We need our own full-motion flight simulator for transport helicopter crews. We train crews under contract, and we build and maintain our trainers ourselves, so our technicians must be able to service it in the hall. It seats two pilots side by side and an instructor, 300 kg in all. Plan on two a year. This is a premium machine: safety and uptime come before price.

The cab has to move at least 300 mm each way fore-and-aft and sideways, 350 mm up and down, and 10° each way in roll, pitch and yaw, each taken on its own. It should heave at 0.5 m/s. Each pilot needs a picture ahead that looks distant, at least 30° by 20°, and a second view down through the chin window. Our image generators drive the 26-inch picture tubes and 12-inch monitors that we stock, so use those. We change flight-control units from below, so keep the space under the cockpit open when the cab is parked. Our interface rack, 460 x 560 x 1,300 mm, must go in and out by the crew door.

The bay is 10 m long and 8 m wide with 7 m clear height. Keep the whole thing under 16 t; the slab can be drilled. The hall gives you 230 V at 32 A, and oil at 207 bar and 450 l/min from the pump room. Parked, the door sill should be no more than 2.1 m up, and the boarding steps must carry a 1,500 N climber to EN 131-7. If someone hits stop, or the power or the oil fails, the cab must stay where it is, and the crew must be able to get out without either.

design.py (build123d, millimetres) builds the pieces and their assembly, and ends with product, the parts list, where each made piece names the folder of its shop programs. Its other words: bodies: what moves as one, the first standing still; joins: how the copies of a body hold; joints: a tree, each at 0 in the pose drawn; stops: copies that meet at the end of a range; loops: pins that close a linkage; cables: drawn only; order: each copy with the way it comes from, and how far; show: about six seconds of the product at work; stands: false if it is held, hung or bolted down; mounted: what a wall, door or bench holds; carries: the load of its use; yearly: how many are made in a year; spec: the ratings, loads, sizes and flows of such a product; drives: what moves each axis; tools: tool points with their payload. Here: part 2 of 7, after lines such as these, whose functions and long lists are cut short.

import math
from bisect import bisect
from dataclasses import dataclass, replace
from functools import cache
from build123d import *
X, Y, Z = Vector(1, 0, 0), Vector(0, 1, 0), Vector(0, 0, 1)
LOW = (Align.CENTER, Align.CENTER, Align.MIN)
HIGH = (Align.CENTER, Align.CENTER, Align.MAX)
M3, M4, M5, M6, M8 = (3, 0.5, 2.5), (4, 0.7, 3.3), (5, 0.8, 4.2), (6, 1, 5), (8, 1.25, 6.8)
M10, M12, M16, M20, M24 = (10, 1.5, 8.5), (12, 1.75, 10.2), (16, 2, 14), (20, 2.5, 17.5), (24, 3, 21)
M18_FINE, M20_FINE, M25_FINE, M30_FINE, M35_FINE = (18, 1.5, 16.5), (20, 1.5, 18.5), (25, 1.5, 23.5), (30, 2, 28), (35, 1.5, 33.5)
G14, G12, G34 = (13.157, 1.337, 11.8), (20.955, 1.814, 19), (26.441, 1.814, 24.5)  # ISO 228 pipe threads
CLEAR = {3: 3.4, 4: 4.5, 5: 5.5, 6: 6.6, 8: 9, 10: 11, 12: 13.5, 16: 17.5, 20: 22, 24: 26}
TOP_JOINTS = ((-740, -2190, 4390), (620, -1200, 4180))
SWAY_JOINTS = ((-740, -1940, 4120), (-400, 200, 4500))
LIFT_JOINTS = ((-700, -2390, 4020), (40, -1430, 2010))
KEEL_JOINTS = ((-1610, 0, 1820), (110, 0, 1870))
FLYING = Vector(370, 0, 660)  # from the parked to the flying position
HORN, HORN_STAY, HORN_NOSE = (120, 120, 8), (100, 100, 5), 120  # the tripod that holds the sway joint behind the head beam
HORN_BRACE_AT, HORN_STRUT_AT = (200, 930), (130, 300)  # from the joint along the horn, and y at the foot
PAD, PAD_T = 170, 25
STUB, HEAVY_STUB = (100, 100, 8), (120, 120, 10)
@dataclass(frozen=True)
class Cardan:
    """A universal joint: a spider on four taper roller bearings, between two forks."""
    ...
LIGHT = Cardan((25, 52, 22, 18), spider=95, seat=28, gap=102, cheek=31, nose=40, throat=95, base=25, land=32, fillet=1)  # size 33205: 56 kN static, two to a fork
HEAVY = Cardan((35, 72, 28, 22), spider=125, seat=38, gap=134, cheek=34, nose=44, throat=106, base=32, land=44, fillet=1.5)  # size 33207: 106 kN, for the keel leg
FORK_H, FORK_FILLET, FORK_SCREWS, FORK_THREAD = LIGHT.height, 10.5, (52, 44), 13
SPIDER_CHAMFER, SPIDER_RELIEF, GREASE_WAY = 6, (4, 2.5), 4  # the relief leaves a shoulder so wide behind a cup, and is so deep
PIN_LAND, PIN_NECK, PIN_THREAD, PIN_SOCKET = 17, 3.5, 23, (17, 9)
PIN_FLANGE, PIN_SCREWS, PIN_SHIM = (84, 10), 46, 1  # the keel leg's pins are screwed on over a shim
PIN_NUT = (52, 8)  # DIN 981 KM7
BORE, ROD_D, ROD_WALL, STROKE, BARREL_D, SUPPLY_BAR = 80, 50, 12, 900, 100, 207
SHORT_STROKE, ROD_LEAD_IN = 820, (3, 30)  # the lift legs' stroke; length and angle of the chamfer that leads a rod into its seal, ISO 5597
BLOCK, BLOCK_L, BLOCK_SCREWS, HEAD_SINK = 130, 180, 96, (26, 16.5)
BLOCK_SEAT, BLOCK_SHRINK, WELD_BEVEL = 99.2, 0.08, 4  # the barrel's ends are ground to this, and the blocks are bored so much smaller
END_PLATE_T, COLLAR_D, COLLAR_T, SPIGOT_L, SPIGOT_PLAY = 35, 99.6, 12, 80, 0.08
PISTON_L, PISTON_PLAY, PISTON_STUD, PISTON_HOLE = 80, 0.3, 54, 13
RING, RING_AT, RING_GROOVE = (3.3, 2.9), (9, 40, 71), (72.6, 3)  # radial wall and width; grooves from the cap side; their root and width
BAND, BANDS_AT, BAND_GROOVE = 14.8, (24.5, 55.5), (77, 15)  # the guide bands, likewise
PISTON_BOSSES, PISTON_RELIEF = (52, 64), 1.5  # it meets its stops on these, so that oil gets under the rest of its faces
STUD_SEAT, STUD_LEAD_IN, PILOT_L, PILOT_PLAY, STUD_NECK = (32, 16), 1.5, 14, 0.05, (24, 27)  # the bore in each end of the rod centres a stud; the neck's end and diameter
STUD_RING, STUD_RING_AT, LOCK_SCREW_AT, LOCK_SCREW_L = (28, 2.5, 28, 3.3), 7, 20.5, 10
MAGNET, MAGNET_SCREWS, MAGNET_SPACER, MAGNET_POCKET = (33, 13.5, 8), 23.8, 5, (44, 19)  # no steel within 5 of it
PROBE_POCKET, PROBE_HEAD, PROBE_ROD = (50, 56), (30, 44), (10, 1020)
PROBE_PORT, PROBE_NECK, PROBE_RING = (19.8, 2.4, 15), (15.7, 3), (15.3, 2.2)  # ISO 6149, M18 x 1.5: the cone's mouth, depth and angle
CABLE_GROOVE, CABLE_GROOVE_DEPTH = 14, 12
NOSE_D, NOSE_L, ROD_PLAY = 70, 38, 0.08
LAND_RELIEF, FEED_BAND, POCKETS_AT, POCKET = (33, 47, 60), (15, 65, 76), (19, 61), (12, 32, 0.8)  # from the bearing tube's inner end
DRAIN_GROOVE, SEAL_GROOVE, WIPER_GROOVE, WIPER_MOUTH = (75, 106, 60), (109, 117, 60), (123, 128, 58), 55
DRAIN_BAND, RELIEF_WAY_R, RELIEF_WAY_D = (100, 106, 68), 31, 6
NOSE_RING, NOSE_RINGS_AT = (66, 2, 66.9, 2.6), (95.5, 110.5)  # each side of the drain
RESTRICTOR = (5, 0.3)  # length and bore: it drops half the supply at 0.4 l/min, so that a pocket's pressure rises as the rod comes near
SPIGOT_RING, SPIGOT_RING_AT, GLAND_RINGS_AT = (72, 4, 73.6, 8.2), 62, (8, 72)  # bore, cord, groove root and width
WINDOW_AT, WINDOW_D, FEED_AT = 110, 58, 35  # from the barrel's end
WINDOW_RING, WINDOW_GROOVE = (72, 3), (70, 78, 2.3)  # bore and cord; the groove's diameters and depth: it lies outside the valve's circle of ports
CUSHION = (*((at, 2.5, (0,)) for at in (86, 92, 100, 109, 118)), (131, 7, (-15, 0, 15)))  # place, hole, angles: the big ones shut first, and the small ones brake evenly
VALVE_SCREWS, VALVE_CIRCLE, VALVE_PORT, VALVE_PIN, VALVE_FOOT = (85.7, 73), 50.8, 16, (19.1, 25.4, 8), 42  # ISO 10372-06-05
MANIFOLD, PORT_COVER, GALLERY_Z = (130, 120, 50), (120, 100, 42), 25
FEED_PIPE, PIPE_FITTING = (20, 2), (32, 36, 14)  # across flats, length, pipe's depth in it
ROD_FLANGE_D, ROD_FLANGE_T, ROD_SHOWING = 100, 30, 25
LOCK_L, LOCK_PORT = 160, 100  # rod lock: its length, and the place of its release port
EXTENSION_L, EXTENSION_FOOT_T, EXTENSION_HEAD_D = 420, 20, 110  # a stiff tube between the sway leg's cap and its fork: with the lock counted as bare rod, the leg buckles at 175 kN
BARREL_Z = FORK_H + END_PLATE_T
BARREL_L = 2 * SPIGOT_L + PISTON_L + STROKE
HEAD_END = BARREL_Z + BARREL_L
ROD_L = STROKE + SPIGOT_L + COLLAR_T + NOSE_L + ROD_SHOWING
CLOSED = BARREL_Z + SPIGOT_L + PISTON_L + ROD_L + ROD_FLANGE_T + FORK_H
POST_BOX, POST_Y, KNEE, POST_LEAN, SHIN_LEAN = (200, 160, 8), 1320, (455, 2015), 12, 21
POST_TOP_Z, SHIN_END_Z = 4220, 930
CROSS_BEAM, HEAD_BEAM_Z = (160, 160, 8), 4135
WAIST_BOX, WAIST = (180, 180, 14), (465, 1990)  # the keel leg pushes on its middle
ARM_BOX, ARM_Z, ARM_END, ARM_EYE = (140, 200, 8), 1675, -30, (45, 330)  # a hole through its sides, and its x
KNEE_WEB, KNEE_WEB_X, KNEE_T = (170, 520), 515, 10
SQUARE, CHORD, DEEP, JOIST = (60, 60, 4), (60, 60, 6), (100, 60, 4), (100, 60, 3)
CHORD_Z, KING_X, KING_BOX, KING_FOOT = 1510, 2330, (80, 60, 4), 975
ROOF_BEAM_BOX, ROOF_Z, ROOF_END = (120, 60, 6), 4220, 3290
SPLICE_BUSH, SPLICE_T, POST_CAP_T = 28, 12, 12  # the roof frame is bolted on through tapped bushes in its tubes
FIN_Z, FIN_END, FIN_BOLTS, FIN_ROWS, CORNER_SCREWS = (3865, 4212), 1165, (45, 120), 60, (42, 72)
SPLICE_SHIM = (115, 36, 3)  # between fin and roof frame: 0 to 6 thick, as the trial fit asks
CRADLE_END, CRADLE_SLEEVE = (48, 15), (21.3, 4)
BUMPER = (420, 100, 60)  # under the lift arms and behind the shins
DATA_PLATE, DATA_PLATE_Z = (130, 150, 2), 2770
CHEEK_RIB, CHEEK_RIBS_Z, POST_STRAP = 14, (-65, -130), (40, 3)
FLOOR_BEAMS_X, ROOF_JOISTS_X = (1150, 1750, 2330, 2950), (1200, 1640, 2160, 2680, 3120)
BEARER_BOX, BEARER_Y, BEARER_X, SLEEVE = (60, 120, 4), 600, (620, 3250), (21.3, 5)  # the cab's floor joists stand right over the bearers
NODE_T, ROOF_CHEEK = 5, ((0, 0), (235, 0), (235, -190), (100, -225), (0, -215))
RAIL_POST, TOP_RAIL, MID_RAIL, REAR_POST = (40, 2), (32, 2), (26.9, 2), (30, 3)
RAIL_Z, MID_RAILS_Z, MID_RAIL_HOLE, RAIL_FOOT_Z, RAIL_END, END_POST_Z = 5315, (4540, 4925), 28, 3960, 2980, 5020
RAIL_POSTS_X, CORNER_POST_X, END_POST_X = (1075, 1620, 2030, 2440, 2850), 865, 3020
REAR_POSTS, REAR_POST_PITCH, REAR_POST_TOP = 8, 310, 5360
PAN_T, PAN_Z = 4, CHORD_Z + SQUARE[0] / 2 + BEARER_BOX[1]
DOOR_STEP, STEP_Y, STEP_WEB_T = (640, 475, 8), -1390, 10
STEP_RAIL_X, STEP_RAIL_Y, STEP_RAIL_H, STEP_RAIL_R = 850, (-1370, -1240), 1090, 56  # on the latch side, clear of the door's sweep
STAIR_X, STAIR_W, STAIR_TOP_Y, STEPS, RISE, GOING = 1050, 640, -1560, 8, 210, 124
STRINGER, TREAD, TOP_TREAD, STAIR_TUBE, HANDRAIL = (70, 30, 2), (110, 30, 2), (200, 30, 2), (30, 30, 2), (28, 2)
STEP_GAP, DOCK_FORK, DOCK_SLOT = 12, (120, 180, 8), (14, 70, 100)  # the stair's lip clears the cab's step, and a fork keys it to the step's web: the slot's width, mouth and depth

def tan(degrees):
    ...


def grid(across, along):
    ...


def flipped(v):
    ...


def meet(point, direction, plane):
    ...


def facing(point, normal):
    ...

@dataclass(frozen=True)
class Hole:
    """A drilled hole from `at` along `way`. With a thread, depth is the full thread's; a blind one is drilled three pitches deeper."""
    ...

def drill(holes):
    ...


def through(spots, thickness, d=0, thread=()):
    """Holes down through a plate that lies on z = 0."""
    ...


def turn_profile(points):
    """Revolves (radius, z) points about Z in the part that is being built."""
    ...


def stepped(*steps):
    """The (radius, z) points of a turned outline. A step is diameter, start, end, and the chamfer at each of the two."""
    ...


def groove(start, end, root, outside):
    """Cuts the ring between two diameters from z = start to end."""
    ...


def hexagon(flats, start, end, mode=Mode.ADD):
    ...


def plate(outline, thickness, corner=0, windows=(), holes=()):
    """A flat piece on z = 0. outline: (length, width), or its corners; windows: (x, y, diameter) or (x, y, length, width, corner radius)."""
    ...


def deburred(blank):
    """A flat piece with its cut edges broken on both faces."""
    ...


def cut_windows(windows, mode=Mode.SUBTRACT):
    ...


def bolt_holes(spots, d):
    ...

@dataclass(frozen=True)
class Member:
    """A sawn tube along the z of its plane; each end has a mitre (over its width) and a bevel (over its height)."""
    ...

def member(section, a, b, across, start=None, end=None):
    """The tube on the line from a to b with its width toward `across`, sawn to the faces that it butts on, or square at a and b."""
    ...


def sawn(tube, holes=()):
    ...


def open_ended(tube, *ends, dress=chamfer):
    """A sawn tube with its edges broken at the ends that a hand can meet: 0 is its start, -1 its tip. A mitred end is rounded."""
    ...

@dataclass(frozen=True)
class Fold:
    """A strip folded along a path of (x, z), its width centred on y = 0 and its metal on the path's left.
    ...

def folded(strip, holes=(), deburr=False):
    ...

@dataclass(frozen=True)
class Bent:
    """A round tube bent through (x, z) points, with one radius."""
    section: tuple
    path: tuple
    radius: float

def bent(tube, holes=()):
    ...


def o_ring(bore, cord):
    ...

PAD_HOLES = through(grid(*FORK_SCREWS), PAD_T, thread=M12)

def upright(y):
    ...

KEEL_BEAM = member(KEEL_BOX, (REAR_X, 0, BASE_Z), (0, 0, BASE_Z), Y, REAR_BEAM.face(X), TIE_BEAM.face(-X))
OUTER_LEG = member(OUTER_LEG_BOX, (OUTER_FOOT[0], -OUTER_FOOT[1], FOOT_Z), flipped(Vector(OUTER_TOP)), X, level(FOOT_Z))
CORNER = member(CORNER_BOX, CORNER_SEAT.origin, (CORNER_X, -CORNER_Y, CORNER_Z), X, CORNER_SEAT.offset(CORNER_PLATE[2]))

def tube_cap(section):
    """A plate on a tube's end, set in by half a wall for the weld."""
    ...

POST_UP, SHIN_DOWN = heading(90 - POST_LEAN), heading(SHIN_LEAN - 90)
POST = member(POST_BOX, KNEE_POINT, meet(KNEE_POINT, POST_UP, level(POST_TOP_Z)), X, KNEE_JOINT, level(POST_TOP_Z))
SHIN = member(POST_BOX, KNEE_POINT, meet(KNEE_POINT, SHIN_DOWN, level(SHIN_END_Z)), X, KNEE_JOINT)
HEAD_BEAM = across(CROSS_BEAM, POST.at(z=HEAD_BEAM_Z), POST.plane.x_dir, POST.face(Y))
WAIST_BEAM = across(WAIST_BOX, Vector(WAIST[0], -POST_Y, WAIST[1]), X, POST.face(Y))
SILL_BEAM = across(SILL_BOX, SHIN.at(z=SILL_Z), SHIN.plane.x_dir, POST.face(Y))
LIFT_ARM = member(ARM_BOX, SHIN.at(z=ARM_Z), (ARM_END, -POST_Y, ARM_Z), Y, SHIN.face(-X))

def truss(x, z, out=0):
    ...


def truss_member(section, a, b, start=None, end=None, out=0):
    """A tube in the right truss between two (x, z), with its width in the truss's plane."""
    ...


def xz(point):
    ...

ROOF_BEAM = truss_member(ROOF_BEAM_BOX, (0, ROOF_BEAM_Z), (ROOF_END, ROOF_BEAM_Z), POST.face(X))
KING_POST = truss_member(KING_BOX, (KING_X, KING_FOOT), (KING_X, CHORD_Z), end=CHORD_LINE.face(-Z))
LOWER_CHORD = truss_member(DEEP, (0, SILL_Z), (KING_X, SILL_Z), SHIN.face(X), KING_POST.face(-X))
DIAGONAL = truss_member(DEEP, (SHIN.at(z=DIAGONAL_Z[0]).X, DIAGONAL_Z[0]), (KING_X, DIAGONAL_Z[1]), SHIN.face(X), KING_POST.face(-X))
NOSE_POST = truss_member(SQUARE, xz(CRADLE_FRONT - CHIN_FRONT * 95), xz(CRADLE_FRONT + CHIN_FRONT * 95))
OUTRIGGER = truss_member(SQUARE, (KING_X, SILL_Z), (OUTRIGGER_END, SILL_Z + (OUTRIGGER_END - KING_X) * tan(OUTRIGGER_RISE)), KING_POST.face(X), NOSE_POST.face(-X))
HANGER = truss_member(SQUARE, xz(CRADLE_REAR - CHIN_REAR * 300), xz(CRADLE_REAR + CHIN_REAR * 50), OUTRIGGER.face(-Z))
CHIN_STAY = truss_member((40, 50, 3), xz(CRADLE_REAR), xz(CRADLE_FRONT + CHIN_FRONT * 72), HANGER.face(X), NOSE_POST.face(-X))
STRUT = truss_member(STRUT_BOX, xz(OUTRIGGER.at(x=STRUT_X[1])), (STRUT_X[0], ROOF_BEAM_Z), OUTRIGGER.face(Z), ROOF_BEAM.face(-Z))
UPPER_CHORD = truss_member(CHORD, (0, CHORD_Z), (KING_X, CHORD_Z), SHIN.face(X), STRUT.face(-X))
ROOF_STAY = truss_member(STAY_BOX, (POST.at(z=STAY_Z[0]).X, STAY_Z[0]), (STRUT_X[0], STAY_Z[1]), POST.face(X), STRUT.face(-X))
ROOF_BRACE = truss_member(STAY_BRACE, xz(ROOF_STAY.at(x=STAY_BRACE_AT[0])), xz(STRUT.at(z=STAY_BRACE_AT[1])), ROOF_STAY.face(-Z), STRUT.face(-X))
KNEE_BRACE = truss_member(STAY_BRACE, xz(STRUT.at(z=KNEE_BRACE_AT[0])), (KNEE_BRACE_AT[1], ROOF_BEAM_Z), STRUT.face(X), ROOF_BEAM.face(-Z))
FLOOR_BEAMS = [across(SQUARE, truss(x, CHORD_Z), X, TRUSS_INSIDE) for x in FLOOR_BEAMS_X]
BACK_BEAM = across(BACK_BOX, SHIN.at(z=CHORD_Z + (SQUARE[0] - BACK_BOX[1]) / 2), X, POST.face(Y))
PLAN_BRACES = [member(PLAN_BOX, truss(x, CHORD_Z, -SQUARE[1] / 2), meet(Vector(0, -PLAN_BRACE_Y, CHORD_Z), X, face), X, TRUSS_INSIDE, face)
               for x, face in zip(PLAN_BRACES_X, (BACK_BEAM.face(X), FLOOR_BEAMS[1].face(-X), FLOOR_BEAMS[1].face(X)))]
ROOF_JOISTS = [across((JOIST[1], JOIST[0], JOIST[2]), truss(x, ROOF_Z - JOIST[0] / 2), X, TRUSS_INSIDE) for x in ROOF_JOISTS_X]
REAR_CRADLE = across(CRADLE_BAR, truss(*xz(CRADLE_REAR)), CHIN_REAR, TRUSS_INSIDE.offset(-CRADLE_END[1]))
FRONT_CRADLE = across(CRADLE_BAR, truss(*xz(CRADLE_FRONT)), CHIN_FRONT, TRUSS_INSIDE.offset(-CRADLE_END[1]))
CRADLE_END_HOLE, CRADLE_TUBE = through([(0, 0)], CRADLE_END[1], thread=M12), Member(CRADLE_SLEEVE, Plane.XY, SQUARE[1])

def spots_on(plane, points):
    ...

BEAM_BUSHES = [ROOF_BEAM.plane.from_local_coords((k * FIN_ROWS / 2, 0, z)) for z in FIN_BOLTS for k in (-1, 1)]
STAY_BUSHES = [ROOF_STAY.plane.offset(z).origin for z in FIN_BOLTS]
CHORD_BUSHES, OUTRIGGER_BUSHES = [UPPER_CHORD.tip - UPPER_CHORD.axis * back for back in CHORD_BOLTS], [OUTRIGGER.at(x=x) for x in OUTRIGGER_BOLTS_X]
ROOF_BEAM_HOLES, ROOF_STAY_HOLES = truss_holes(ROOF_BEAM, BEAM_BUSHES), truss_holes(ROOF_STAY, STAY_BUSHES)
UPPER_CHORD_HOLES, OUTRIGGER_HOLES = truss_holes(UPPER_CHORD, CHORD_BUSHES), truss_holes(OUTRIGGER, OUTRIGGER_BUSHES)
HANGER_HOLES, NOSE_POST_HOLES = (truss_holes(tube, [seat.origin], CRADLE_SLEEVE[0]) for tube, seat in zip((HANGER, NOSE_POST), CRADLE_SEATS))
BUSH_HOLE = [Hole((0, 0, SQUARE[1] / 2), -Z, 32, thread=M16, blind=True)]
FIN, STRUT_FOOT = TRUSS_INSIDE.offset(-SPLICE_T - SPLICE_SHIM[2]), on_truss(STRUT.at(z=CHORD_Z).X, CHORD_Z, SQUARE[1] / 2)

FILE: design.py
# The two welded frames are clamped together bare, and fins, gussets and bushes are drilled in that trial fit
FIN_HOLES, STRUT_FOOT_HOLES = (through(spots_on(face, points), SPLICE_T, CLEAR[16]) for face, points in ((FIN, BEAM_BUSHES + STAY_BUSHES), (STRUT_FOOT, CHORD_BUSHES + OUTRIGGER_BUSHES)))
BEARER = member(BEARER_BOX, (BEARER_X[0], -BEARER_Y, PAN_Z - BEARER_BOX[1] / 2), (BEARER_X[1], -BEARER_Y, PAN_Z - BEARER_BOX[1] / 2), Y)
CAB_BOLTS_X = (950, 1450, 2050, 2650, 3100)
BEARER_HOLES = [Hole((0, BEARER_BOX[1] / 2, x - BEARER_X[0]), -Y, BEARER_BOX[1], SLEEVE[0] + 0.2) for x in CAB_BOLTS_X]
BEARER_SLEEVE = Member(SLEEVE, Plane.XY, BEARER_BOX[1])

RAIL_OUT = (SQUARE[1] + RAIL_POST[0]) / 2
RAIL_BAR = truss_member(TOP_RAIL, (CORNER_POST_X - 30, RAIL_Z), (RAIL_END, RAIL_Z), out=RAIL_OUT)
KNEE_BAR, UPPER_KNEE_BAR = (truss_member(MID_RAIL, (CORNER_POST_X - 30, z), (END_POST_X + 30, z), out=RAIL_OUT) for z in MID_RAILS_Z)
SIDE_POST = truss_member(RAIL_POST, (0, RAIL_FOOT_Z), (0, RAIL_Z - 6), out=RAIL_OUT)
CORNER_POST = truss_member(RAIL_POST, (CORNER_POST_X, POST_TOP_Z + POST_CAP_T + NODE_T), (CORNER_POST_X, RAIL_Z - 6), out=RAIL_OUT)
CORNER_SPOTS = [(x, 0) for x in CORNER_SCREWS]
POST_CAP_HOLES = through([tuple(CORNER_POST.plane.origin - POST.tip + X * x)[:2] for x in CORNER_SCREWS], POST_CAP_T, thread=M8)
END_POST = truss_member(RAIL_POST, (END_POST_X, ROOF_Z - ROOF_BEAM_BOX[0]), (END_POST_X, END_POST_Z), out=RAIL_OUT)
ROPE_X = HEAD_BEAM.plane.origin.X + 10
ROPE_FOOT = Plane(meet(Vector(ROPE_X, 0, 0), Z, HEAD_BEAM.face(Z)), Y, HEAD_BEAM.face(Z).z_dir)
ROPE_POST = member(REAR_POST, (ROPE_X, 0, HEAD_BEAM_Z), (ROPE_X, 0, REAR_POST_TOP), X, ROPE_FOOT.offset(NODE_T))
ROPES_Z, ROPE_POSTS_Y = (4690, 5010, REAR_POST_TOP - 30), [(k - (REAR_POSTS - 1) / 2) * REAR_POST_PITCH for k in range(REAR_POSTS)]
ROPE_HOLES = [Hole((0, REAR_POST[0] / 2, z - ROPE_POST.plane.origin.Z), -Y, REAR_POST[0], 8) for z in ROPES_Z]


def rail_holes(post):
    """The knee rails lie on the floors of wide holes in each post, and the top rail in a saddle on the tall ones."""
    rails = [(z + (MID_RAIL_HOLE - MID_RAIL[0]) / 2, MID_RAIL_HOLE) for z in MID_RAILS_Z] + [(RAIL_Z, TOP_RAIL[0])] * (post.tip.Z > END_POST_Z + 1)
    return [Hole((RAIL_POST[0] / 2, 0, z - post.plane.origin.Z), -X, RAIL_POST[0], d) for z, d in rails]


def make_back_post():
    return open_ended(sawn(POST), -1, dress=fillet)


def make_back_shin():
    return open_ended(sawn(SHIN), -1)


def make_post_cap():
    return deburred(plate((POST_BOX[0] - POST_BOX[2], POST_BOX[1] - POST_BOX[2]), POST_CAP_T, 12, holes=POST_CAP_HOLES))


def make_corner_foot():
    return plate(box_corners((32, 0), (112, 48)), NODE_T, 5, bolt_holes(CORNER_SPOTS, 8))


def make_cross_beam():
    return sawn(HEAD_BEAM)


def make_waist_beam():
    return sawn(WAIST_BEAM)


def make_sill_beam():
    return sawn(SILL_BEAM)


ARM_HOLES = [Hole((ARM_BOX[0] / 2, 0, LIFT_ARM.plane.origin.X - ARM_EYE[1]), -X, ARM_BOX[0], ARM_EYE[0])]


def make_lift_arm():
    return open_ended(sawn(LIFT_ARM, ARM_HOLES), -1)


def make_arm_cap():
    return tube_cap(ARM_BOX)


KNEE_EARTH = (45, 300)
KNEE_HOLES = through([KNEE_EARTH], KNEE_T, thread=M8)


def make_knee_web():
    width, height = KNEE_WEB
    return deburred(plate(((0, 0), (width, 0), (width, 60), (25, height), (0, height)), KNEE_T, windows=[(65, 110, 36, 70, 10)], holes=KNEE_HOLES))


def make_knee_plate():
    """A doubler over the mitre of post and shin."""
    half = POST_BOX[0] / 2 - 15
    top, toe = POST_UP * 330, SHIN_DOWN * 230
    mitre = (POST.plane.x_dir + SHIN.plane.x_dir) / (1 + POST.plane.x_dir.dot(SHIN.plane.x_dir)) * half
    corners = (top - POST.plane.x_dir * half, -mitre, toe - SHIN.plane.x_dir * half, toe + SHIN.plane.x_dir * half, mitre, top + POST.plane.x_dir * half)
    return deburred(plate([xz(corner) for corner in corners], KNEE_T, 15))


def make_right_upper_chord():
    return sawn(UPPER_CHORD, UPPER_CHORD_HOLES)


def make_left_upper_chord():
    return sawn(UPPER_CHORD.mirrored(), UPPER_CHORD_HOLES)


def make_right_lower_chord():
    return sawn(LOWER_CHORD)


def make_left_lower_chord():
    return sawn(LOWER_CHORD.mirrored())


def make_right_diagonal():
    return sawn(DIAGONAL)


def make_left_diagonal():
    return sawn(DIAGONAL.mirrored())


def make_right_roof_beam():
    return open_ended(sawn(ROOF_BEAM, ROOF_BEAM_HOLES), -1)


def make_left_roof_beam():
    return open_ended(sawn(ROOF_BEAM.mirrored(), ROOF_BEAM_HOLES), -1)


def make_right_roof_stay():
    return sawn(ROOF_STAY, ROOF_STAY_HOLES)


def make_left_roof_stay():
    return sawn(ROOF_STAY.mirrored(), ROOF_STAY_HOLES)


def make_king_post():
    return open_ended(sawn(KING_POST), 0)


def make_outrigger():
    return sawn(OUTRIGGER, OUTRIGGER_HOLES)


def make_nose_post():
    return open_ended(sawn(NOSE_POST, NOSE_POST_HOLES), 0, -1)


def make_hanger():
    return open_ended(sawn(HANGER, HANGER_HOLES), -1)


def make_chin_stay():
    return sawn(CHIN_STAY)


def make_front_strut():
    return sawn(STRUT)


def make_roof_brace():
    return sawn(ROOF_BRACE)


def make_heel_gusset():
    return deburred(plate(((-150, -45), (30, -45), (150, 25), (150, 65), (25, 135), (-25, 135), (-150, 35)), NODE_T, 8))


def make_saddle_gusset():
    return deburred(plate(((-25, -150), (25, -150), (70, -20), (70, 70), (-10, 70), (-10, 140), (-60, 140), (-60, -20)), NODE_T, 6))


def make_strut_gusset():
    """Welded to the strut, and bolted to chord and outrigger."""
    outline = ((-65, -182), (75, -136), (20, 110), (-50, 150), (-152, 28), (-152, -28))
    return deburred(plate(outline, SPLICE_T, 8, holes=STRUT_FOOT_HOLES))


def make_roof_fin():
    """Welded to the post; roof beam and stay are bolted to its outer side."""
    heel, head = (meet(FIN.origin + Z * z, FIN.x_dir, POST.face(X)) for z in FIN_Z)
    corners = (heel, heel + FIN.x_dir * 170, truss(FIN_END - 5, ROOF_Z - ROOF_BEAM_BOX[0]), truss(FIN_END - 5, FIN_Z[1]), head)
    return deburred(plate(spots_on(FIN, corners), SPLICE_T, 5, holes=FIN_HOLES))


def make_splice_shim():
    return plate(SPLICE_SHIM[:2], SPLICE_SHIM[2], 4, bolt_holes([(z - sum(FIN_BOLTS) / 2, 0) for z in FIN_BOLTS], 20))


def make_splice_bush():
    with BuildPart() as bush:
        Cylinder(SPLICE_BUSH / 2, SQUARE[1])
        drill(BUSH_HOLE)
    return bush.part


def make_cradle_end():
    return plate((CRADLE_END[0], CRADLE_END[0]), CRADLE_END[1], 5, holes=CRADLE_END_HOLE)


def make_cradle_sleeve():
    return sawn(CRADLE_TUBE)


def make_knee_brace():
    return sawn(KNEE_BRACE)


def make_head_gusset():
    return plate(((-130, 50), (-130, -60), (-10, -170), (38, -170), (38, 50)), NODE_T, 8)


def make_cheek_rib():
    return plate((ROOF_CHEEK[1][0] - 10, CHEEK_RIB), NODE_T, 3)


STRAP = Fold(tuple((k * RAIL_POST[0] / 2, z) for k, z in ((-1, 0), (-1, RAIL_POST[0]), (1, RAIL_POST[0]), (1, 0))), *POST_STRAP, 6)


def make_post_strap():
    return folded(STRAP)


def make_data_plate():
    return plate(DATA_PLATE[:2], DATA_PLATE[2], 5)


def make_bumper():
    """Foam over a chain of contacts, on a rail."""
    with BuildPart() as bumper:
        Box(*BUMPER, align=LOW)
        fillet(bumper.edges().filter_by(Axis.X).group_by(Axis.Z)[-1], 25)
    return bumper.part


def make_roof_cheek():
    return deburred(plate(ROOF_CHEEK, NODE_T, 8))


def make_floor_beam_1():
    return sawn(FLOOR_BEAMS[0])


def make_floor_beam_2():
    return sawn(FLOOR_BEAMS[1])


def make_floor_beam_3():
    return sawn(FLOOR_BEAMS[2])


def make_floor_beam_4():
    return sawn(FLOOR_BEAMS[3])


def make_back_beam():
    return sawn(BACK_BEAM)


def make_plan_brace_1():
    return sawn(PLAN_BRACES[0])


def make_plan_brace_2():
    return sawn(PLAN_BRACES[1])


def make_plan_brace_3():
    return sawn(PLAN_BRACES[2])


def make_roof_joist_1():
    return sawn(ROOF_JOISTS[0])


def make_roof_joist_2():
    return sawn(ROOF_JOISTS[1])


def make_roof_joist_3():
    return sawn(ROOF_JOISTS[2])


def make_roof_joist_4():
    return sawn(ROOF_JOISTS[3])


def make_roof_joist_5():
    return sawn(ROOF_JOISTS[4])


def make_rear_cradle():
    return sawn(REAR_CRADLE)


def make_front_cradle():
    return sawn(FRONT_CRADLE)


def make_bearer():
    return open_ended(sawn(BEARER, BEARER_HOLES), 0, -1)


STEP_UNDER = STEPS * RISE - STEP_GAP - DOOR_STEP[2]
STEP_RAIL = Bent(HANDRAIL, tuple((STEP_RAIL_Y[k], STEP_UNDER + DOOR_STEP[2] + z) for k, z in ((0, 0), (0, STEP_RAIL_H), (1, STEP_RAIL_H), (1, 0))), STEP_RAIL_R)


def make_door_step():
    return deburred(plate(box_corners((FLOOR_BEAMS_X[0], STEP_Y + DOOR_STEP[1] / 2), DOOR_STEP), DOOR_STEP[2], 10))


def make_step_web():
    foot, inner = CHORD_Z + SQUARE[0] / 2, STEP_Y + DOOR_STEP[1]
    return deburred(plate(((STEP_Y + 90, foot), (inner - 45, foot), (inner, STEP_UNDER), (STEP_Y + 5, STEP_UNDER)), STEP_WEB_T))


def make_step_rail():
    return bent(STEP_RAIL)


def make_bearer_sleeve():
    """Carries a cab bolt's clamp through the hollow bearer."""
    return sawn(BEARER_SLEEVE)


def tube_plug(section):
    with BuildPart() as plug:
        Cylinder(section[0] / 2 - 0.5, 3, align=LOW)
        Cylinder(section[0] / 2 - section[1], 14, align=HIGH)
    return plug.part


def make_rail_plug():
    return tube_plug(RAIL_POST)


def make_rope_plug():
    return tube_plug(REAR_POST)


def make_knee_rail_plug():
    return tube_plug(MID_RAIL)


def make_top_rail_plug():
    return tube_plug(TOP_RAIL)


def make_rail_post():
    return sawn(SIDE_POST, rail_holes(SIDE_POST))


def make_corner_post():
    return sawn(CORNER_POST, rail_holes(CORNER_POST))


def make_end_post():
    return sawn(END_POST, rail_holes(END_POST))


def make_rope_foot():
    return plate((50, 50), NODE_T, 5)


def make_rope_post():
    return sawn(ROPE_POST, ROPE_HOLES)


def make_top_rail():
    return sawn(RAIL_BAR)


def make_knee_rail():
    return sawn(KNEE_BAR)


# ================================================================ legs
@dataclass(frozen=True)
class Leg:
    """A servo cylinder between a joint on the tower (base) and one on the back frame (tip)."""
    name: str
    base: Vector
    tip: Vector
    stroke: float = STROKE
    cardan: Cardan = LIGHT
    extension: float = 0

    @property
    def axis(self):
        return (self.tip - self.base).normalized()

    @property
    def level_pin(self):
        return Z.cross(self.axis).normalized()

    @property
    def closed(self):
        return CLOSED + self.stroke - STROKE + LOCK_L + self.extension + 2 * (self.cardan.height - FORK_H)

    @property
    def out(self):
        """How far the rod is run out when parked."""
        return round((self.tip - self.base).length - self.closed, 6)

    @property
    def aim(self):
        """The pads of the legs that carry the cab look along them as they lie in flight; those of the sway leg look along it as parked."""
        flying = self.tip - self.base + FLYING * (not self.extension)
        return (flying - self.level_pin * flying.dot(self.level_pin)).normalized()

    @property
    def cylinder(self):
        """The frame that the cylinder's sizes count from."""
        return self.frame(self.base).offset(self.cardan.height - FORK_H + self.extension)

    @property
    def head(self):
        """The barrel's end on the rod's side, in that frame."""
        return Pos(0, 0, HEAD_END + self.stroke - STROKE)

    def frame(self, at):
        """z along the leg, y toward its valve."""
        return Plane(at, self.level_pin, self.axis)

    @property
    def base_fork(self):
        return Plane(self.base, self.level_pin, self.aim)

    @property
    def tip_fork(self):
        return Plane(self.tip, self.level_pin, -self.aim)

    def mirrored(self, name):
        return replace(self, name=name, base=flipped(self.base), tip=flipped(self.tip))

    def resting(self, out):
        """The leg on the same line, with its piston on a stop."""
        return replace(self, tip=self.base + self.axis * (self.closed + out))


RIGHT_TOP = Leg("right top leg", *map(Vector, TOP_JOINTS)).resting(0)
RIGHT_LIFT = Leg("right lift leg", *map(Vector, LIFT_JOINTS), stroke=SHORT_STROKE).resting(SHORT_STROKE)
SWAY = Leg("sway leg", *map(Vector, SWAY_JOINTS), extension=EXTENSION_L)
KEEL = Leg("keel leg", *map(Vector, KEEL_JOINTS), cardan=HEAVY).resting(0)
LEFT_TOP, LEFT_LIFT = RIGHT_TOP.mirrored("left top leg"), RIGHT_LIFT.mirrored("left lift leg")
LEGS = (KEEL, RIGHT_LIFT, LEFT_LIFT, SWAY, RIGHT_TOP, LEFT_TOP)


def pad_back(fork, cardan=LIGHT):
    return fork.offset(-cardan.height - PAD_T)


def stub(fork, face, root, section=STUB, cardan=LIGHT):
    """The short tube from a point on a frame's face to the back of a joint's pad."""
    pad = pad_back(fork, cardan)
    return member(section, meet(Vector(root), face.z_dir, face), pad.origin, face.x_dir, face, pad)


TOP_BASE_STUB = stub(RIGHT_TOP.base_fork, CORNER.face(X), (0, -2310, 4385))
LIFT_BASE_STUB = stub(RIGHT_LIFT.base_fork, OUTER_LEG.face(X), OUTER_LEG.at(z=4200))
KEEL_BASE_STUB = stub(KEEL.base_fork, KEEL_BEAM.face(Z), (-2240, 0, 0), HEAVY_STUB, HEAVY)
TOP_TIP_STUB = stub(RIGHT_TOP.tip_fork, HEAD_BEAM.face(-X), (ROPE_X, -1070, HEAD_BEAM_Z))
LIFT_TIP_STUB = stub(RIGHT_LIFT.tip_fork, LIFT_ARM.face(Z), (150, -POST_Y, 0))
KEEL_TIP_STUB = stub(KEEL.tip_fork, WAIST_BEAM.face(-X), (0, 0, WAIST[1]), HEAVY_STUB, HEAVY)


def horn_for(fork, section, face, root, nose):
    """A tube out of a frame's face that lies square to the sway leg and carries a pad on its side; and its middle behind that pad."""
    node = pad_back(fork).offset(-section[0] / 2)
    root = meet(meet(Vector(root), face.z_dir, face), Y, node)
    return member(section, root, node.origin + (node.origin - root).normalized() * nose, fork.z_dir, face), node.origin


SWAY_BASE_STUB, _ = horn_for(SWAY.base_fork, HEAVY_STUB, CORNER.face(X), (0, 0, 4165), PAD / 2)
SWAY_HORN, HORN_NODE = horn_for(SWAY.tip_fork, HORN, HEAD_BEAM.face(-X), HEAD_BEAM.plane.origin, HORN_NOSE)


def horn_stay(at, foot, side):
    """From a beam's face to the side of the horn."""
    head = meet(HORN_NODE - SWAY_HORN.axis * at[0], side.z_dir, side)
    return member(HORN_STAY, meet(foot.origin, Y, upright(at[1])), head, SWAY_HORN.axis, foot, side)


HORN_BRACE = horn_stay(HORN_BRACE_AT, HEAD_BEAM.face(-X), SWAY_HORN.face(Y))
HORN_STRUT = horn_stay(HORN_STRUT_AT, WAIST_BEAM.face(Z), SWAY_HORN.face(-Z))


def make_pad():
    return deburred(plate((PAD, PAD), PAD_T, 25, holes=PAD_HOLES))


def make_right_top_tower_stub():
    return sawn(TOP_BASE_STUB)


def make_left_top_tower_stub():
    return sawn(TOP_BASE_STUB.mirrored())


def make_sway_tower_stub():
    return open_ended(sawn(SWAY_BASE_STUB), -1)


def make_right_lift_tower_stub():
    return sawn(LIFT_BASE_STUB)


def make_left_lift_tower_stub():
    return sawn(LIFT_BASE_STUB.mirrored())


def make_keel_tower_stub():
    return sawn(KEEL_BASE_STUB)


def make_right_top_frame_stub():
    return sawn(TOP_TIP_STUB)


def make_left_top_frame_stub():
    return sawn(TOP_TIP_STUB.mirrored())


def make_sway_horn():
    return open_ended(sawn(SWAY_HORN), -1)


def make_horn_cap():
    return tube_cap(HORN)


def make_horn_brace():
    return sawn(HORN_BRACE)


def make_horn_strut():
    return sawn(HORN_STRUT)


def make_right_lift_frame_stub():
    return sawn(LIFT_TIP_STUB)


def make_left_lift_frame_stub():
    return sawn(LIFT_TIP_STUB.mirrored())


def make_keel_frame_stub():
    return sawn(KEEL_TIP_STUB)


# ---------------------------------------------------------------- universal joint: the origin is its centre, and the pins lie on X
FORK_THREADS = [Hole((k * LIGHT.half, 0, 0), X * -k, FORK_THREAD, thread=M35_FINE) for k in (-1, 1)]
FORK_CORE = FORK_THREAD + 3.5  # depth of the thread's core hole
PIN_LENGTH = PIN_LAND + PIN_NECK + PIN_THREAD
PIN_SPOTS = grid(PIN_SCREWS, PIN_SCREWS)
KEEL_FORK_THREADS = [Hole((k * HEAVY.half, y, z), X * -k, 18, thread=M8, blind=True) for k in (-1, 1) for y, z in PIN_SPOTS]
SPIDER_FACES = [Plane((0, 0, 0), z_dir=way) for way in (X, -X, Y, -Y)]


def fork_holes(cardan):
    return [Hole((x, y, -cardan.height), Z, cardan.base, CLEAR[12]) for x, y in grid(*FORK_SCREWS)]


def cardan_fork(cardan, pin_holes):
    with BuildPart() as fork:
        with BuildSketch(Plane.YZ):
            Circle(cardan.nose)
            Rectangle(2 * cardan.nose, cardan.height, align=(Align.CENTER, Align.MAX))
        extrude(amount=cardan.half, both=True)
        with BuildSketch(Plane.XZ):
            with Locations((0, -cardan.throat)):
                RectangleRounded(cardan.gap, 2 * cardan.height, FORK_FILLET, align=(Align.CENTER, Align.MIN))
        extrude(amount=cardan.nose, both=True, mode=Mode.SUBTRACT)
        Cylinder(cardan.land / 2, 2 * cardan.half, rotation=(0, 90, 0), mode=Mode.SUBTRACT)
        drill(pin_holes + fork_holes(cardan))
    return fork.part


def make_fork():
    return cardan_fork(LIGHT, [Hole(hole.at, hole.way, FORK_CORE, M35_FINE[2]) for hole in FORK_THREADS] + FORK_THREADS)


def make_keel_fork():
    return cardan_fork(HEAVY, KEEL_FORK_THREADS)


def grease_ways(cardan):
    nipple, floor = (0, 0, cardan.spider / 2), cardan.seat - SPIDER_RELIEF[1]
    return [Hole(nipple, -Z, 8, thread=M6, blind=True), Hole(nipple, -Z, 50, GREASE_WAY, blind=True)] + [
        Hole(tuple(way * k * floor + Z * (cardan.spider / 2 - below)), way * -k, floor + 2, GREASE_WAY + 2) for way, below in ((X, 47.5), (Y, 39.5)) for k in (-1, 1)]


def cardan_spider(cardan):
    size, seat = cardan.spider, cardan.cup_seat / 2
    with BuildPart() as spider:
        Box(size, size, size)
        chamfer(spider.edges().filter_by(Axis.Z), SPIDER_CHAMFER)
        with Locations(*SPIDER_FACES):
            with Locations((0, 0, cardan.seat)):
                Cylinder(seat, size, align=LOW, mode=Mode.SUBTRACT)
                Cylinder(cardan.bearing[1] / 2 - SPIDER_RELIEF[0], SPIDER_RELIEF[1], align=HIGH, mode=Mode.SUBTRACT)
            with Locations((0, 0, size / 2 - 0.5)):
                Cone(seat, seat + 0.5, 0.5, align=LOW, mode=Mode.SUBTRACT)
        drill(grease_ways(cardan))
    return spider.part


def make_spider():
    return cardan_spider(LIGHT)


def make_keel_spider():
    return cardan_spider(HEAVY)


def make_grease_nipple():
    """Its head looks along +x."""
    with BuildPart() as nipple:
        Cylinder(M6[0] / 2, 5.5, align=HIGH)
        Box(9, 9, 12.5, align=LOW)
        with Locations(facing((0, 0, 8.5), X)):
            Cylinder(3.25, 14, align=LOW)
    return nipple.part


PIN_SOCKET_HOLE = Hole((0, 0, PIN_LENGTH), -Z, PIN_SOCKET[1] + 3, PIN_SOCKET[0], blind=True)
KEEL_PIN_LAND = HEAVY.half + PIN_SHIM - HEAVY.shoulder
KEEL_PIN_HOLES = [Hole((x, y, KEEL_PIN_LAND + PIN_FLANGE[1]), -Z, PIN_FLANGE[1], CLEAR[8]) for x, y in PIN_SPOTS]


def pin_outline(cardan, land_end, head):
    """Journal, land and head; the shoulder at z = 0 preloads a cone."""
    bore, _, width, _ = cardan.bearing
    return stepped((bore - 0.01, 0.5 - width, 0, 1, 0), (cardan.land - 0.04, 0, land_end, 0.5, 0), head)


PIN_OUTLINE = pin_outline(LIGHT, PIN_LAND + PIN_NECK, (M35_FINE[0], PIN_LAND + PIN_NECK, PIN_LENGTH, 1, 1))
KEEL_PIN_OUTLINE = pin_outline(HEAVY, KEEL_PIN_LAND, (PIN_FLANGE[0], KEEL_PIN_LAND, KEEL_PIN_LAND + PIN_FLANGE[1], 0.5, 1))


def turn_pin(outline, radius):
    with BuildSketch(Plane.XZ) as half:
        Polygon((0, outline[0][1]), *outline, (0, outline[-1][1]), align=None)
        fillet(half.vertices().sort_by_distance(outline[2])[0], radius)
    revolve(half.sketch, axis=Axis.Z)


def make_trunnion_pin():
    """Screwed in through a fork's cheek."""
    with BuildPart() as pin:
        turn_pin(PIN_OUTLINE, LIGHT.fillet)
        drill([PIN_SOCKET_HOLE])
        hexagon(PIN_SOCKET[0], PIN_LENGTH - PIN_SOCKET[1], PIN_LENGTH, Mode.SUBTRACT)
    return pin.part


def make_keel_pin():
    with BuildPart() as pin:
        turn_pin(KEEL_PIN_OUTLINE, HEAVY.fillet)
        drill(KEEL_PIN_HOLES)
    return pin.part


def make_pin_shim():
    """Its thickness is chosen at assembly, for 0.03 of preload."""
    with BuildPart() as shim:
        with BuildSketch():
            Circle(PIN_FLANGE[0] / 2)
            cut_windows([(0, 0, HEAVY.land + 2)] + bolt_holes(PIN_SPOTS, 8))
        extrude(amount=PIN_SHIM)
    return shim.part


def bearing_cup(cardan):
    _, outside, _, width = cardan.bearing
    with BuildPart() as cup:
        turn_profile([(outside / 2 - 5.5, 0), *stepped((outside, 0, width, 1, 0)), (outside / 2 - 2.3, width)])
    return cup.part


def bearing_cone(cardan):
    """Cone, rollers and cage as one body, with its Nilos ring."""
    (bore, outside, width, cup), edge = cardan.bearing, cardan.fillet
    with BuildPart() as cone:
        turn_profile([(bore / 2, 0), (outside / 2 - 5.54, 0), (outside / 2 - 2.34, cup), (outside / 2 - 2.34, cup + 1), (cardan.land / 2 + 2, width), (bore / 2 + edge, width), (bore / 2, width - edge)])
    return cone.part


def make_bearing_cup():
    return bearing_cup(LIGHT)


def make_bearing_cone():
    return bearing_cone(LIGHT)


def make_keel_bearing_cup():
    return bearing_cup(HEAVY)


def make_keel_bearing_cone():
    return bearing_cone(HEAVY)


def make_trunnion_nut():
    with BuildPart() as nut:
        Cylinder(PIN_NUT[0] / 2, PIN_NUT[1], align=LOW)
        Cylinder(M35_FINE[0] / 2, PIN_NUT[1], align=LOW, mode=Mode.SUBTRACT)
        with PolarLocations(PIN_NUT[0] / 2, 4):
            Box(4, 5, PIN_NUT[1], align=LOW, mode=Mode.SUBTRACT)
    return nut.part


# ---------------------------------------------------------------- servo cylinder: z along it, y toward the valve
BARREL = Member((BARREL_D, (BARREL_D - BORE) / 2), Plane.XY, BARREL_L)
ROD = Member((ROD_D, ROD_WALL), Plane.XY, ROD_L)
COVER_Z = BARREL_Z + WINDOW_AT
PIPE_FROM, PIPE_TO = COVER_Z + PORT_COVER[1] / 2, HEAD_END - WINDOW_AT - MANIFOLD[1] / 2
PIPE_BACK = PIPE_FITTING[1] - PIPE_FITTING[2]
FEED_TUBE = Member(FEED_PIPE, Plane.XY, PIPE_TO - PIPE_FROM - 2 * PIPE_BACK)
LONG_ROD = replace(ROD, length=ROD_L + LOCK_L)
EXTENSION_TUBE = replace(BARREL, length=EXTENSION_L - EXTENSION_FOOT_T - PAD_T)
EXTENSION_HOLES = through(grid(*FORK_SCREWS[::-1]), PAD_T, thread=M12)
EXTENSION_FOOT_HOLES = through(grid(BLOCK_SCREWS, BLOCK_SCREWS), EXTENSION_FOOT_T, CLEAR[16])
LIFT_BARREL, LIFT_ROD, LIFT_FEED_TUBE = (replace(tube, length=tube.length + SHORT_STROKE - STROKE) for tube in (BARREL, LONG_ROD, FEED_TUBE))

def radial(z, angle, d, outside, inside):
    way = Vector(math.sin(math.radians(angle)), math.cos(math.radians(angle)), 0)
    return Hole(tuple(way * outside / 2 + Z * z), -way, (outside - inside) / 2 + 2, d)


def barrel_holes(tube):
    cushions = [radial(z, angle, d, BARREL_D, BORE) for at, d, angles in CUSHION for angle in angles for z in (at, tube.length - at)]
    return cushions + [radial(tube.length - FEED_AT, 0, 4, BARREL_D, BORE)]


BLOCK_BORE = BLOCK_SEAT - BLOCK_SHRINK
BLOCK_END_HOLES = [Hole((x, y, 0), Z, 30, thread=M16, blind=True) for x, y in grid(BLOCK_SCREWS, BLOCK_SCREWS)]
BLOCK_TOP_HOLES = [Hole((x, BLOCK / 2, WINDOW_AT + z), -Y, 21, thread=M10, blind=True) for x, z in grid(*VALVE_SCREWS)]
BLOCK_FEED = [Hole((0, BLOCK / 2, FEED_AT), -Y, 18, thread=G14)]
END_PLATE_HOLES = through(grid(BLOCK_SCREWS, BLOCK_SCREWS), END_PLATE_T, CLEAR[16])
END_PLATE_SINKS = [replace(hole, d=HEAD_SINK[0], depth=HEAD_SINK[1]) for hole in END_PLATE_HOLES]
CAP_PLATE_HOLES = through(grid(*FORK_SCREWS[::-1]), END_PLATE_T, thread=M12) + through([(0, 0)], END_PLATE_T, CABLE_GROOVE)
DRAIN_Z = (DRAIN_BAND[0] + DRAIN_BAND[1]) / 2
DRAIN_HOLES = [Hole((0, BLOCK / 2, DRAIN_Z - SPIGOT_L), -Y, 14, thread=G14, blind=True), Hole((0, BLOCK / 2, DRAIN_Z - SPIGOT_L), -Y, 33, 4)]
PLUG_L = COLLAR_T + SPIGOT_L
PLUG_FLOOR, PORT_THROAT = PROBE_POCKET[1] - COLLAR_T, PROBE_PORT[0] / 2 - PROBE_PORT[1] * tan(PROBE_PORT[2])
PLUG_THREAD = Hole((0, 0, PLUG_FLOOR), Z, PLUG_L - PROBE_POCKET[1], thread=M18_FINE)
PORT_CONE = [(PROBE_PORT[0] / 2, PLUG_FLOOR), (PORT_THROAT, PLUG_FLOOR + PROBE_PORT[1]), (M18_FINE[2] / 2, PLUG_FLOOR + PROBE_PORT[1] + PORT_THROAT - M18_FINE[2] / 2)]
GLAND_L = SPIGOT_L + COLLAR_T + NOSE_L
SPIGOT_D, GLAND_BORE, NOSE_BORE = BORE - SPIGOT_PLAY, ROD_D + ROD_PLAY, NOSE_D + 0.1
PLUG_OUTLINE = stepped((COLLAR_D, -COLLAR_T, 0, 0.5, 0), (SPIGOT_D, 0, SPIGOT_L, 0, 3))
GLAND_OUTLINE = stepped((SPIGOT_D, 0, SPIGOT_L, 1.5, 0), (COLLAR_D, SPIGOT_L, SPIGOT_L + COLLAR_T, 0, 0), (NOSE_D, SPIGOT_L + COLLAR_T, GLAND_L, 0, 1))
GLAND_INSIDE = [(GLAND_BORE / 2 + 1, 0), (GLAND_BORE / 2, 1), (GLAND_BORE / 2, GLAND_L)]
POCKET_CENTRE = GLAND_BORE / 2 + POCKET[2] - POCKET[1] / 2
RELIEF_MOUTH = tuple((X * RELIEF_WAY_R).rotate(Axis.Z, 45))  # between the pockets, a plugged drilling leads the relief's oil to the drain
RELIEF_WAY = [Hole(RELIEF_MOUTH, Z, LOCK_SCREW_L + 3, thread=M8, blind=True), Hole(RELIEF_MOUTH, Z, DRAIN_GROOVE[0] + 4, RELIEF_WAY_D, blind=True)]
POCKET_FEEDS = [radial(z, angle, 2, FEED_BAND[2], GLAND_BORE) for z in POCKETS_AT for angle in range(0, 360, 90)]
GLAND_HOLES = [Hole(feed.at, feed.way, RESTRICTOR[0] + 1.5, thread=M4, blind=True) for feed in POCKET_FEEDS] + POCKET_FEEDS + RELIEF_WAY + [radial(DRAIN_Z, 0, 4, DRAIN_BAND[2], DRAIN_GROOVE[2])]
PISTON_D = BORE - PISTON_PLAY
PISTON_TIP, PILOT_D = PISTON_L + PISTON_STUD, STUD_SEAT[0] - PILOT_PLAY
PISTON_OUTLINE = stepped((PISTON_BOSSES[0], 0, PISTON_RELIEF, 0, 0), (PISTON_D, PISTON_RELIEF, PISTON_L - PISTON_RELIEF, 1, 1), (PISTON_BOSSES[1], PISTON_L - PISTON_RELIEF, PISTON_L, 0, 0),
                         (PILOT_D, PISTON_L, PISTON_L + PILOT_L, 0, 0.5), (M30_FINE[0], PISTON_L + PILOT_L, PISTON_TIP, 0, 2))
FLANGE_OUTLINE = stepped((M30_FINE[0], -PISTON_STUD, -PILOT_L, 2, 0), (PILOT_D, -PILOT_L, 0, 0.5, 0), (ROD_FLANGE_D, 0, ROD_FLANGE_T, 2, 1))
MAGNET_SPOTS = [(0, k * MAGNET_SCREWS / 2) for k in (-1, 1)]
PISTON_HOLES = [Hole((k * 30, 0, PISTON_RELIEF), Z, 10, 6, blind=True) for k in (-1, 1)] + [Hole((x, y, MAGNET_POCKET[1]), Z, 10, thread=M4, blind=True) for x, y in MAGNET_SPOTS]
LOCK_SCREW_HOLE = Hole((0, ROD_D / 2, LOCK_SCREW_AT), -Y, ROD_WALL - 1, thread=M6)
FLANGE_HOLES = [Hole((x, y, ROD_FLANGE_T), -Z, ROD_FLANGE_T, thread=M12) for x, y in grid(*FORK_SCREWS[::-1])]
ROD_TIP_R = ROD_D / 2 - ROD_LEAD_IN[0] * tan(ROD_LEAD_IN[1])
PORT_R = VALVE_CIRCLE / 2
MANIFOLD_TOP = MANIFOLD[2]
MANIFOLD_HOLES = (  # it lies on z = 0 with y toward the rod's end: A goes down to the window, B to the feed pipe, P and T to the sides
    through(grid(*VALVE_SCREWS), MANIFOLD_TOP, CLEAR[10]) + through([(0, PORT_R)], MANIFOLD_TOP, VALVE_PORT) + [Hole((*VALVE_PIN[:2], MANIFOLD_TOP), -Z, 7, VALVE_PIN[2], blind=True)]
    + [Hole((x, y, MANIFOLD_TOP), -Z, 32, VALVE_PORT, blind=True) for x, y in ((0, -PORT_R), (PORT_R, 0), (-PORT_R, 0))]
    + [Hole((0, -MANIFOLD[1] / 2, GALLERY_Z), Y, 16, thread=G12, blind=True), Hole((0, -MANIFOLD[1] / 2, GALLERY_Z), Y, MANIFOLD[1] / 2 - PORT_R, 14, blind=True)]
    + [hole for k in (-1, 1) for hole in (
        Hole((k * MANIFOLD[0] / 2, 0, GALLERY_Z), X * -k, 18, thread=G34, blind=True), Hole((k * MANIFOLD[0] / 2, 0, GALLERY_Z), X * -k, MANIFOLD[0] / 2 - PORT_R, 14, blind=True),
        Hole((k * PORT_R, MANIFOLD[1] / 2, GALLERY_Z), -Y, 14, thread=G14, blind=True), Hole((k * PORT_R, MANIFOLD[1] / 2, GALLERY_Z), -Y, MANIFOLD[1] / 2, 6, blind=True))])
COVER_HOLES = through(grid(*VALVE_SCREWS), PORT_COVER[2], CLEAR[10]) + [
    Hole((0, 0, 0), Z, 31, VALVE_PORT, blind=True),
    Hole((0, PORT_COVER[1] / 2, GALLERY_Z), -Y, 16, thread=G12, blind=True), Hole((0, PORT_COVER[1] / 2, GALLERY_Z), -Y, PORT_COVER[1] / 2, 14, blind=True)]


def cylinder_barrel(tube):
    """Near each end the piston covers a pattern of holes row by row, and so brakes itself."""
    # Both mouths get a lead-in of 15 degrees by hand for the rings; drawn sharp
    with BuildPart() as barrel:
        add(sawn(tube, barrel_holes(tube)))
        for z in (0, tube.length - BLOCK_L):
            groove(z, z + BLOCK_L, BLOCK_SEAT, BARREL_D + 1)
    return barrel.part


def make_barrel():
    return cylinder_barrel(BARREL)


def make_lift_barrel():
    return cylinder_barrel(LIFT_BARREL)


def make_port_block():
    """Shrunk on each end of the barrel, and welded to it all round on both faces; the outer one lies on z = 0."""
    valve_face, (inner, outer, depth) = facing((0, BLOCK / 2, WINDOW_AT), -Y), WINDOW_GROOVE
    with BuildPart() as block:
        Box(BLOCK, BLOCK, BLOCK_L, align=LOW)
        Cylinder(BLOCK_BORE / 2, BLOCK_L, align=LOW, mode=Mode.SUBTRACT)
        Cone(BLOCK_BORE / 2 + WELD_BEVEL, BLOCK_BORE / 2, WELD_BEVEL, align=LOW, mode=Mode.SUBTRACT)
        with Locations(valve_face):
            Cylinder(WINDOW_D / 2, BLOCK / 2, align=LOW, mode=Mode.SUBTRACT)
        with BuildSketch(valve_face):
            Circle(outer / 2)
            Circle(inner / 2, mode=Mode.SUBTRACT)
        extrude(amount=depth, mode=Mode.SUBTRACT)
        drill(BLOCK_END_HOLES + BLOCK_TOP_HOLES + BLOCK_FEED)
    return block.part


def end_plate():
    Box(BLOCK, BLOCK, END_PLATE_T, align=LOW)
    Cylinder(BARREL_D / 2, COLLAR_T, align=LOW, mode=Mode.SUBTRACT)
    drill(END_PLATE_HOLES + END_PLATE_SINKS)


def make_cap_plate():
    with BuildPart() as cap:
        end_plate()
        with BuildSketch(Plane.XY.offset(END_PLATE_T)):  # the probe's cable leaves under the fork
            SlotCenterPoint((BLOCK / 2, 0), (0, 0), CABLE_GROOVE)
        extrude(amount=-CABLE_GROOVE_DEPTH, mode=Mode.SUBTRACT)
        drill(CAP_PLATE_HOLES)
    return cap.part


def make_head_plate():
    with BuildPart() as head:
        end_plate()
        Cylinder(NOSE_BORE / 2, END_PLATE_T, align=LOW, mode=Mode.SUBTRACT)
        with Locations((0, 0, COLLAR_T)):  # lead-in for the O-rings
            Cone(NOSE_BORE / 2 + 1, NOSE_BORE / 2, 1, align=LOW, mode=Mode.SUBTRACT)
        drill(DRAIN_HOLES)
    return head.part


def ring_groove(z, d, ring=SPIGOT_RING):
    groove(z - ring[3] / 2, z + ring[3] / 2, ring[2], d)


def make_cap_plug():
    """Closes the barrel and carries the length probe; its collar seats at z = 0."""
    with BuildPart() as plug:
        turn_profile([*PORT_CONE[::-1], (PROBE_POCKET[0] / 2, PLUG_FLOOR), (PROBE_POCKET[0] / 2, -COLLAR_T), *PLUG_OUTLINE, (M18_FINE[2] / 2, SPIGOT_L)])
        ring_groove(SPIGOT_RING_AT, BORE)
        drill([PLUG_THREAD])
    return plug.part


def make_bearing_tube():
    """Two hydrostatic rod bearings with a relief between them, then drain, seal and wiper; its inner end is at z = 0."""
    with BuildPart() as tube:
        turn_profile([*GLAND_OUTLINE, *GLAND_INSIDE[::-1]])
        for z in GLAND_RINGS_AT:
            ring_groove(z, BORE)
        for z in NOSE_RINGS_AT:
            ring_groove(z, NOSE_D + 1, NOSE_RING)
        groove(*FEED_BAND, BORE)
        groove(*DRAIN_BAND, NOSE_D + 1)
        for inner in (LAND_RELIEF, DRAIN_GROOVE, SEAL_GROOVE, WIPER_GROOVE, (WIPER_GROOVE[1], GLAND_L, WIPER_MOUTH)):
            groove(*inner, ROD_D)
        with Locations(*[(0, 0, z) for z in POCKETS_AT]):
            with PolarLocations(POCKET_CENTRE, 4):
                Cylinder(POCKET[1] / 2, POCKET[0], mode=Mode.SUBTRACT)
        drill(GLAND_HOLES)
    return tube.part


def make_piston():
    """Its cap side is at z = 0. Its hollow stud is drawn into the rod with 500 N m, and locked by a set screw on its neck."""
    pocket, depth = MAGNET_POCKET
    with BuildPart() as piston:
        turn_profile([(PISTON_HOLE / 2, depth), (pocket / 2, depth), (pocket / 2, 0), *PISTON_OUTLINE, (PISTON_HOLE / 2, PISTON_TIP)])
        groove(PISTON_L + PILOT_L, PISTON_L + STUD_NECK[0], STUD_NECK[1], M30_FINE[0] + 0.5)
        ring_groove(PISTON_L + STUD_RING_AT, PILOT_D + 1, STUD_RING)
        for places, (root, width) in ((RING_AT, RING_GROOVE), (BANDS_AT, BAND_GROOVE)):
            for z in places:
                groove(z - width / 2, z + width / 2, root, BORE)
        drill(PISTON_HOLES)
    return piston.part


def rod_threads(rod):
    return [Hole((0, 0, z), way, PISTON_STUD + 6, thread=M30_FINE, blind=True) for z, way in ((0, Z), (rod.length, -Z))]


def rod_seats(rod):
    return [Hole(hole.at, hole.way, STUD_SEAT[1], STUD_SEAT[0], blind=True) for hole in rod_threads(rod)]


def piston_rod(tube):
    with BuildPart() as rod:
        add(sawn(tube, [*rod_threads(tube), *rod_seats(tube), LOCK_SCREW_HOLE]))
        with Locations(*(facing(seat.at, seat.way) for seat in rod_seats(tube))):
            Cone(STUD_SEAT[0] / 2 + STUD_LEAD_IN, STUD_SEAT[0] / 2, STUD_LEAD_IN, align=LOW, mode=Mode.SUBTRACT)
        with BuildSketch(Plane.XZ):  # the gland is slid on over this end
            Polygon((ROD_TIP_R, tube.length), (ROD_D / 2, tube.length - ROD_LEAD_IN[0]), (ROD_D / 2, tube.length), align=None)
        revolve(axis=Axis.Z, mode=Mode.SUBTRACT)
    return rod.part


def make_long_rod():
    return piston_rod(LONG_ROD)


def make_lift_rod():
    return piston_rod(LIFT_ROD)


def make_rod_flange():
    """Its stud closes the hollow rod, and is locked with thread compound."""
    with BuildPart() as flange:
        turn_profile([(0, -PISTON_STUD), *FLANGE_OUTLINE, (0, ROD_FLANGE_T)])
        groove(-STUD_NECK[0], -PILOT_L, STUD_NECK[1], M30_FINE[0] + 0.5)
        ring_groove(-STUD_RING_AT, PILOT_D + 1, STUD_RING)
        drill(FLANGE_HOLES)
    return flange.part


def make_extension_foot():
    """The cap plate's screws hold it."""
    return plate((BLOCK, BLOCK), EXTENSION_FOOT_T, 5, holes=EXTENSION_FOOT_HOLES)


def make_extension_tube():
    return sawn(EXTENSION_TUBE)


def make_extension_head():
    with BuildPart() as head:
        Cylinder(EXTENSION_HEAD_D / 2, PAD_T, align=LOW)
        drill(EXTENSION_HOLES)
    return head.part


LOCK_INLET = [Hole((-BLOCK / 2, 0, LOCK_PORT), X, 14, thread=G14)]


def make_rod_lock():
    """Springs clamp the rod whenever the abort valve vents its port. It sits on the bearing tube's nose, and its outer end guides the rod."""
    screws = through(grid(BLOCK_SCREWS, BLOCK_SCREWS), LOCK_L, CLEAR[16])
    with BuildPart() as lock:
        Box(BLOCK, BLOCK, LOCK_L, align=LOW)
        Cylinder(ROD_D / 2 + 0.2, LOCK_L, align=LOW, mode=Mode.SUBTRACT)
        Cylinder(NOSE_BORE / 2, COLLAR_T + NOSE_L - END_PLATE_T + 1, align=LOW, mode=Mode.SUBTRACT)
        drill(screws + [replace(hole, d=HEAD_SINK[0], depth=HEAD_SINK[1]) for hole in screws] + LOCK_INLET)
    return lock.part


def make_manifold():
    with BuildPart() as manifold:
        Box(*MANIFOLD, align=LOW)
        drill(MANIFOLD_HOLES)
    return manifold.part


def make_port_cover():
    with BuildPart() as cover:
        Box(*PORT_COVER, align=LOW)
        drill(COVER_HOLES)
    return cover.part


def make_feed_pipe():
    return sawn(FEED_TUBE)


def make_lift_feed_pipe():
    return sawn(LIFT_FEED_TUBE)


def make_piston_ring():
    with BuildPart() as ring:
        Cylinder(BORE / 2 - 0.01, RING[1])
        Cylinder(BORE / 2 - RING[0], RING[1], mode=Mode.SUBTRACT)
        Box(BORE, 0.4, RING[1], align=(Align.MIN, Align.CENTER, Align.CENTER), mode=Mode.SUBTRACT)
    return ring.part


def make_guide_band():
    with BuildPart() as band:
        Cylinder(BORE / 2 - 0.02, BAND)
        Cylinder(BAND_GROOVE[0] / 2, BAND, mode=Mode.SUBTRACT)
        Box(BORE, 3, BAND, align=(Align.MIN, Align.CENTER, Align.CENTER), mode=Mode.SUBTRACT)
    return band.part


def make_spigot_ring():
    return o_ring(*SPIGOT_RING[:2])
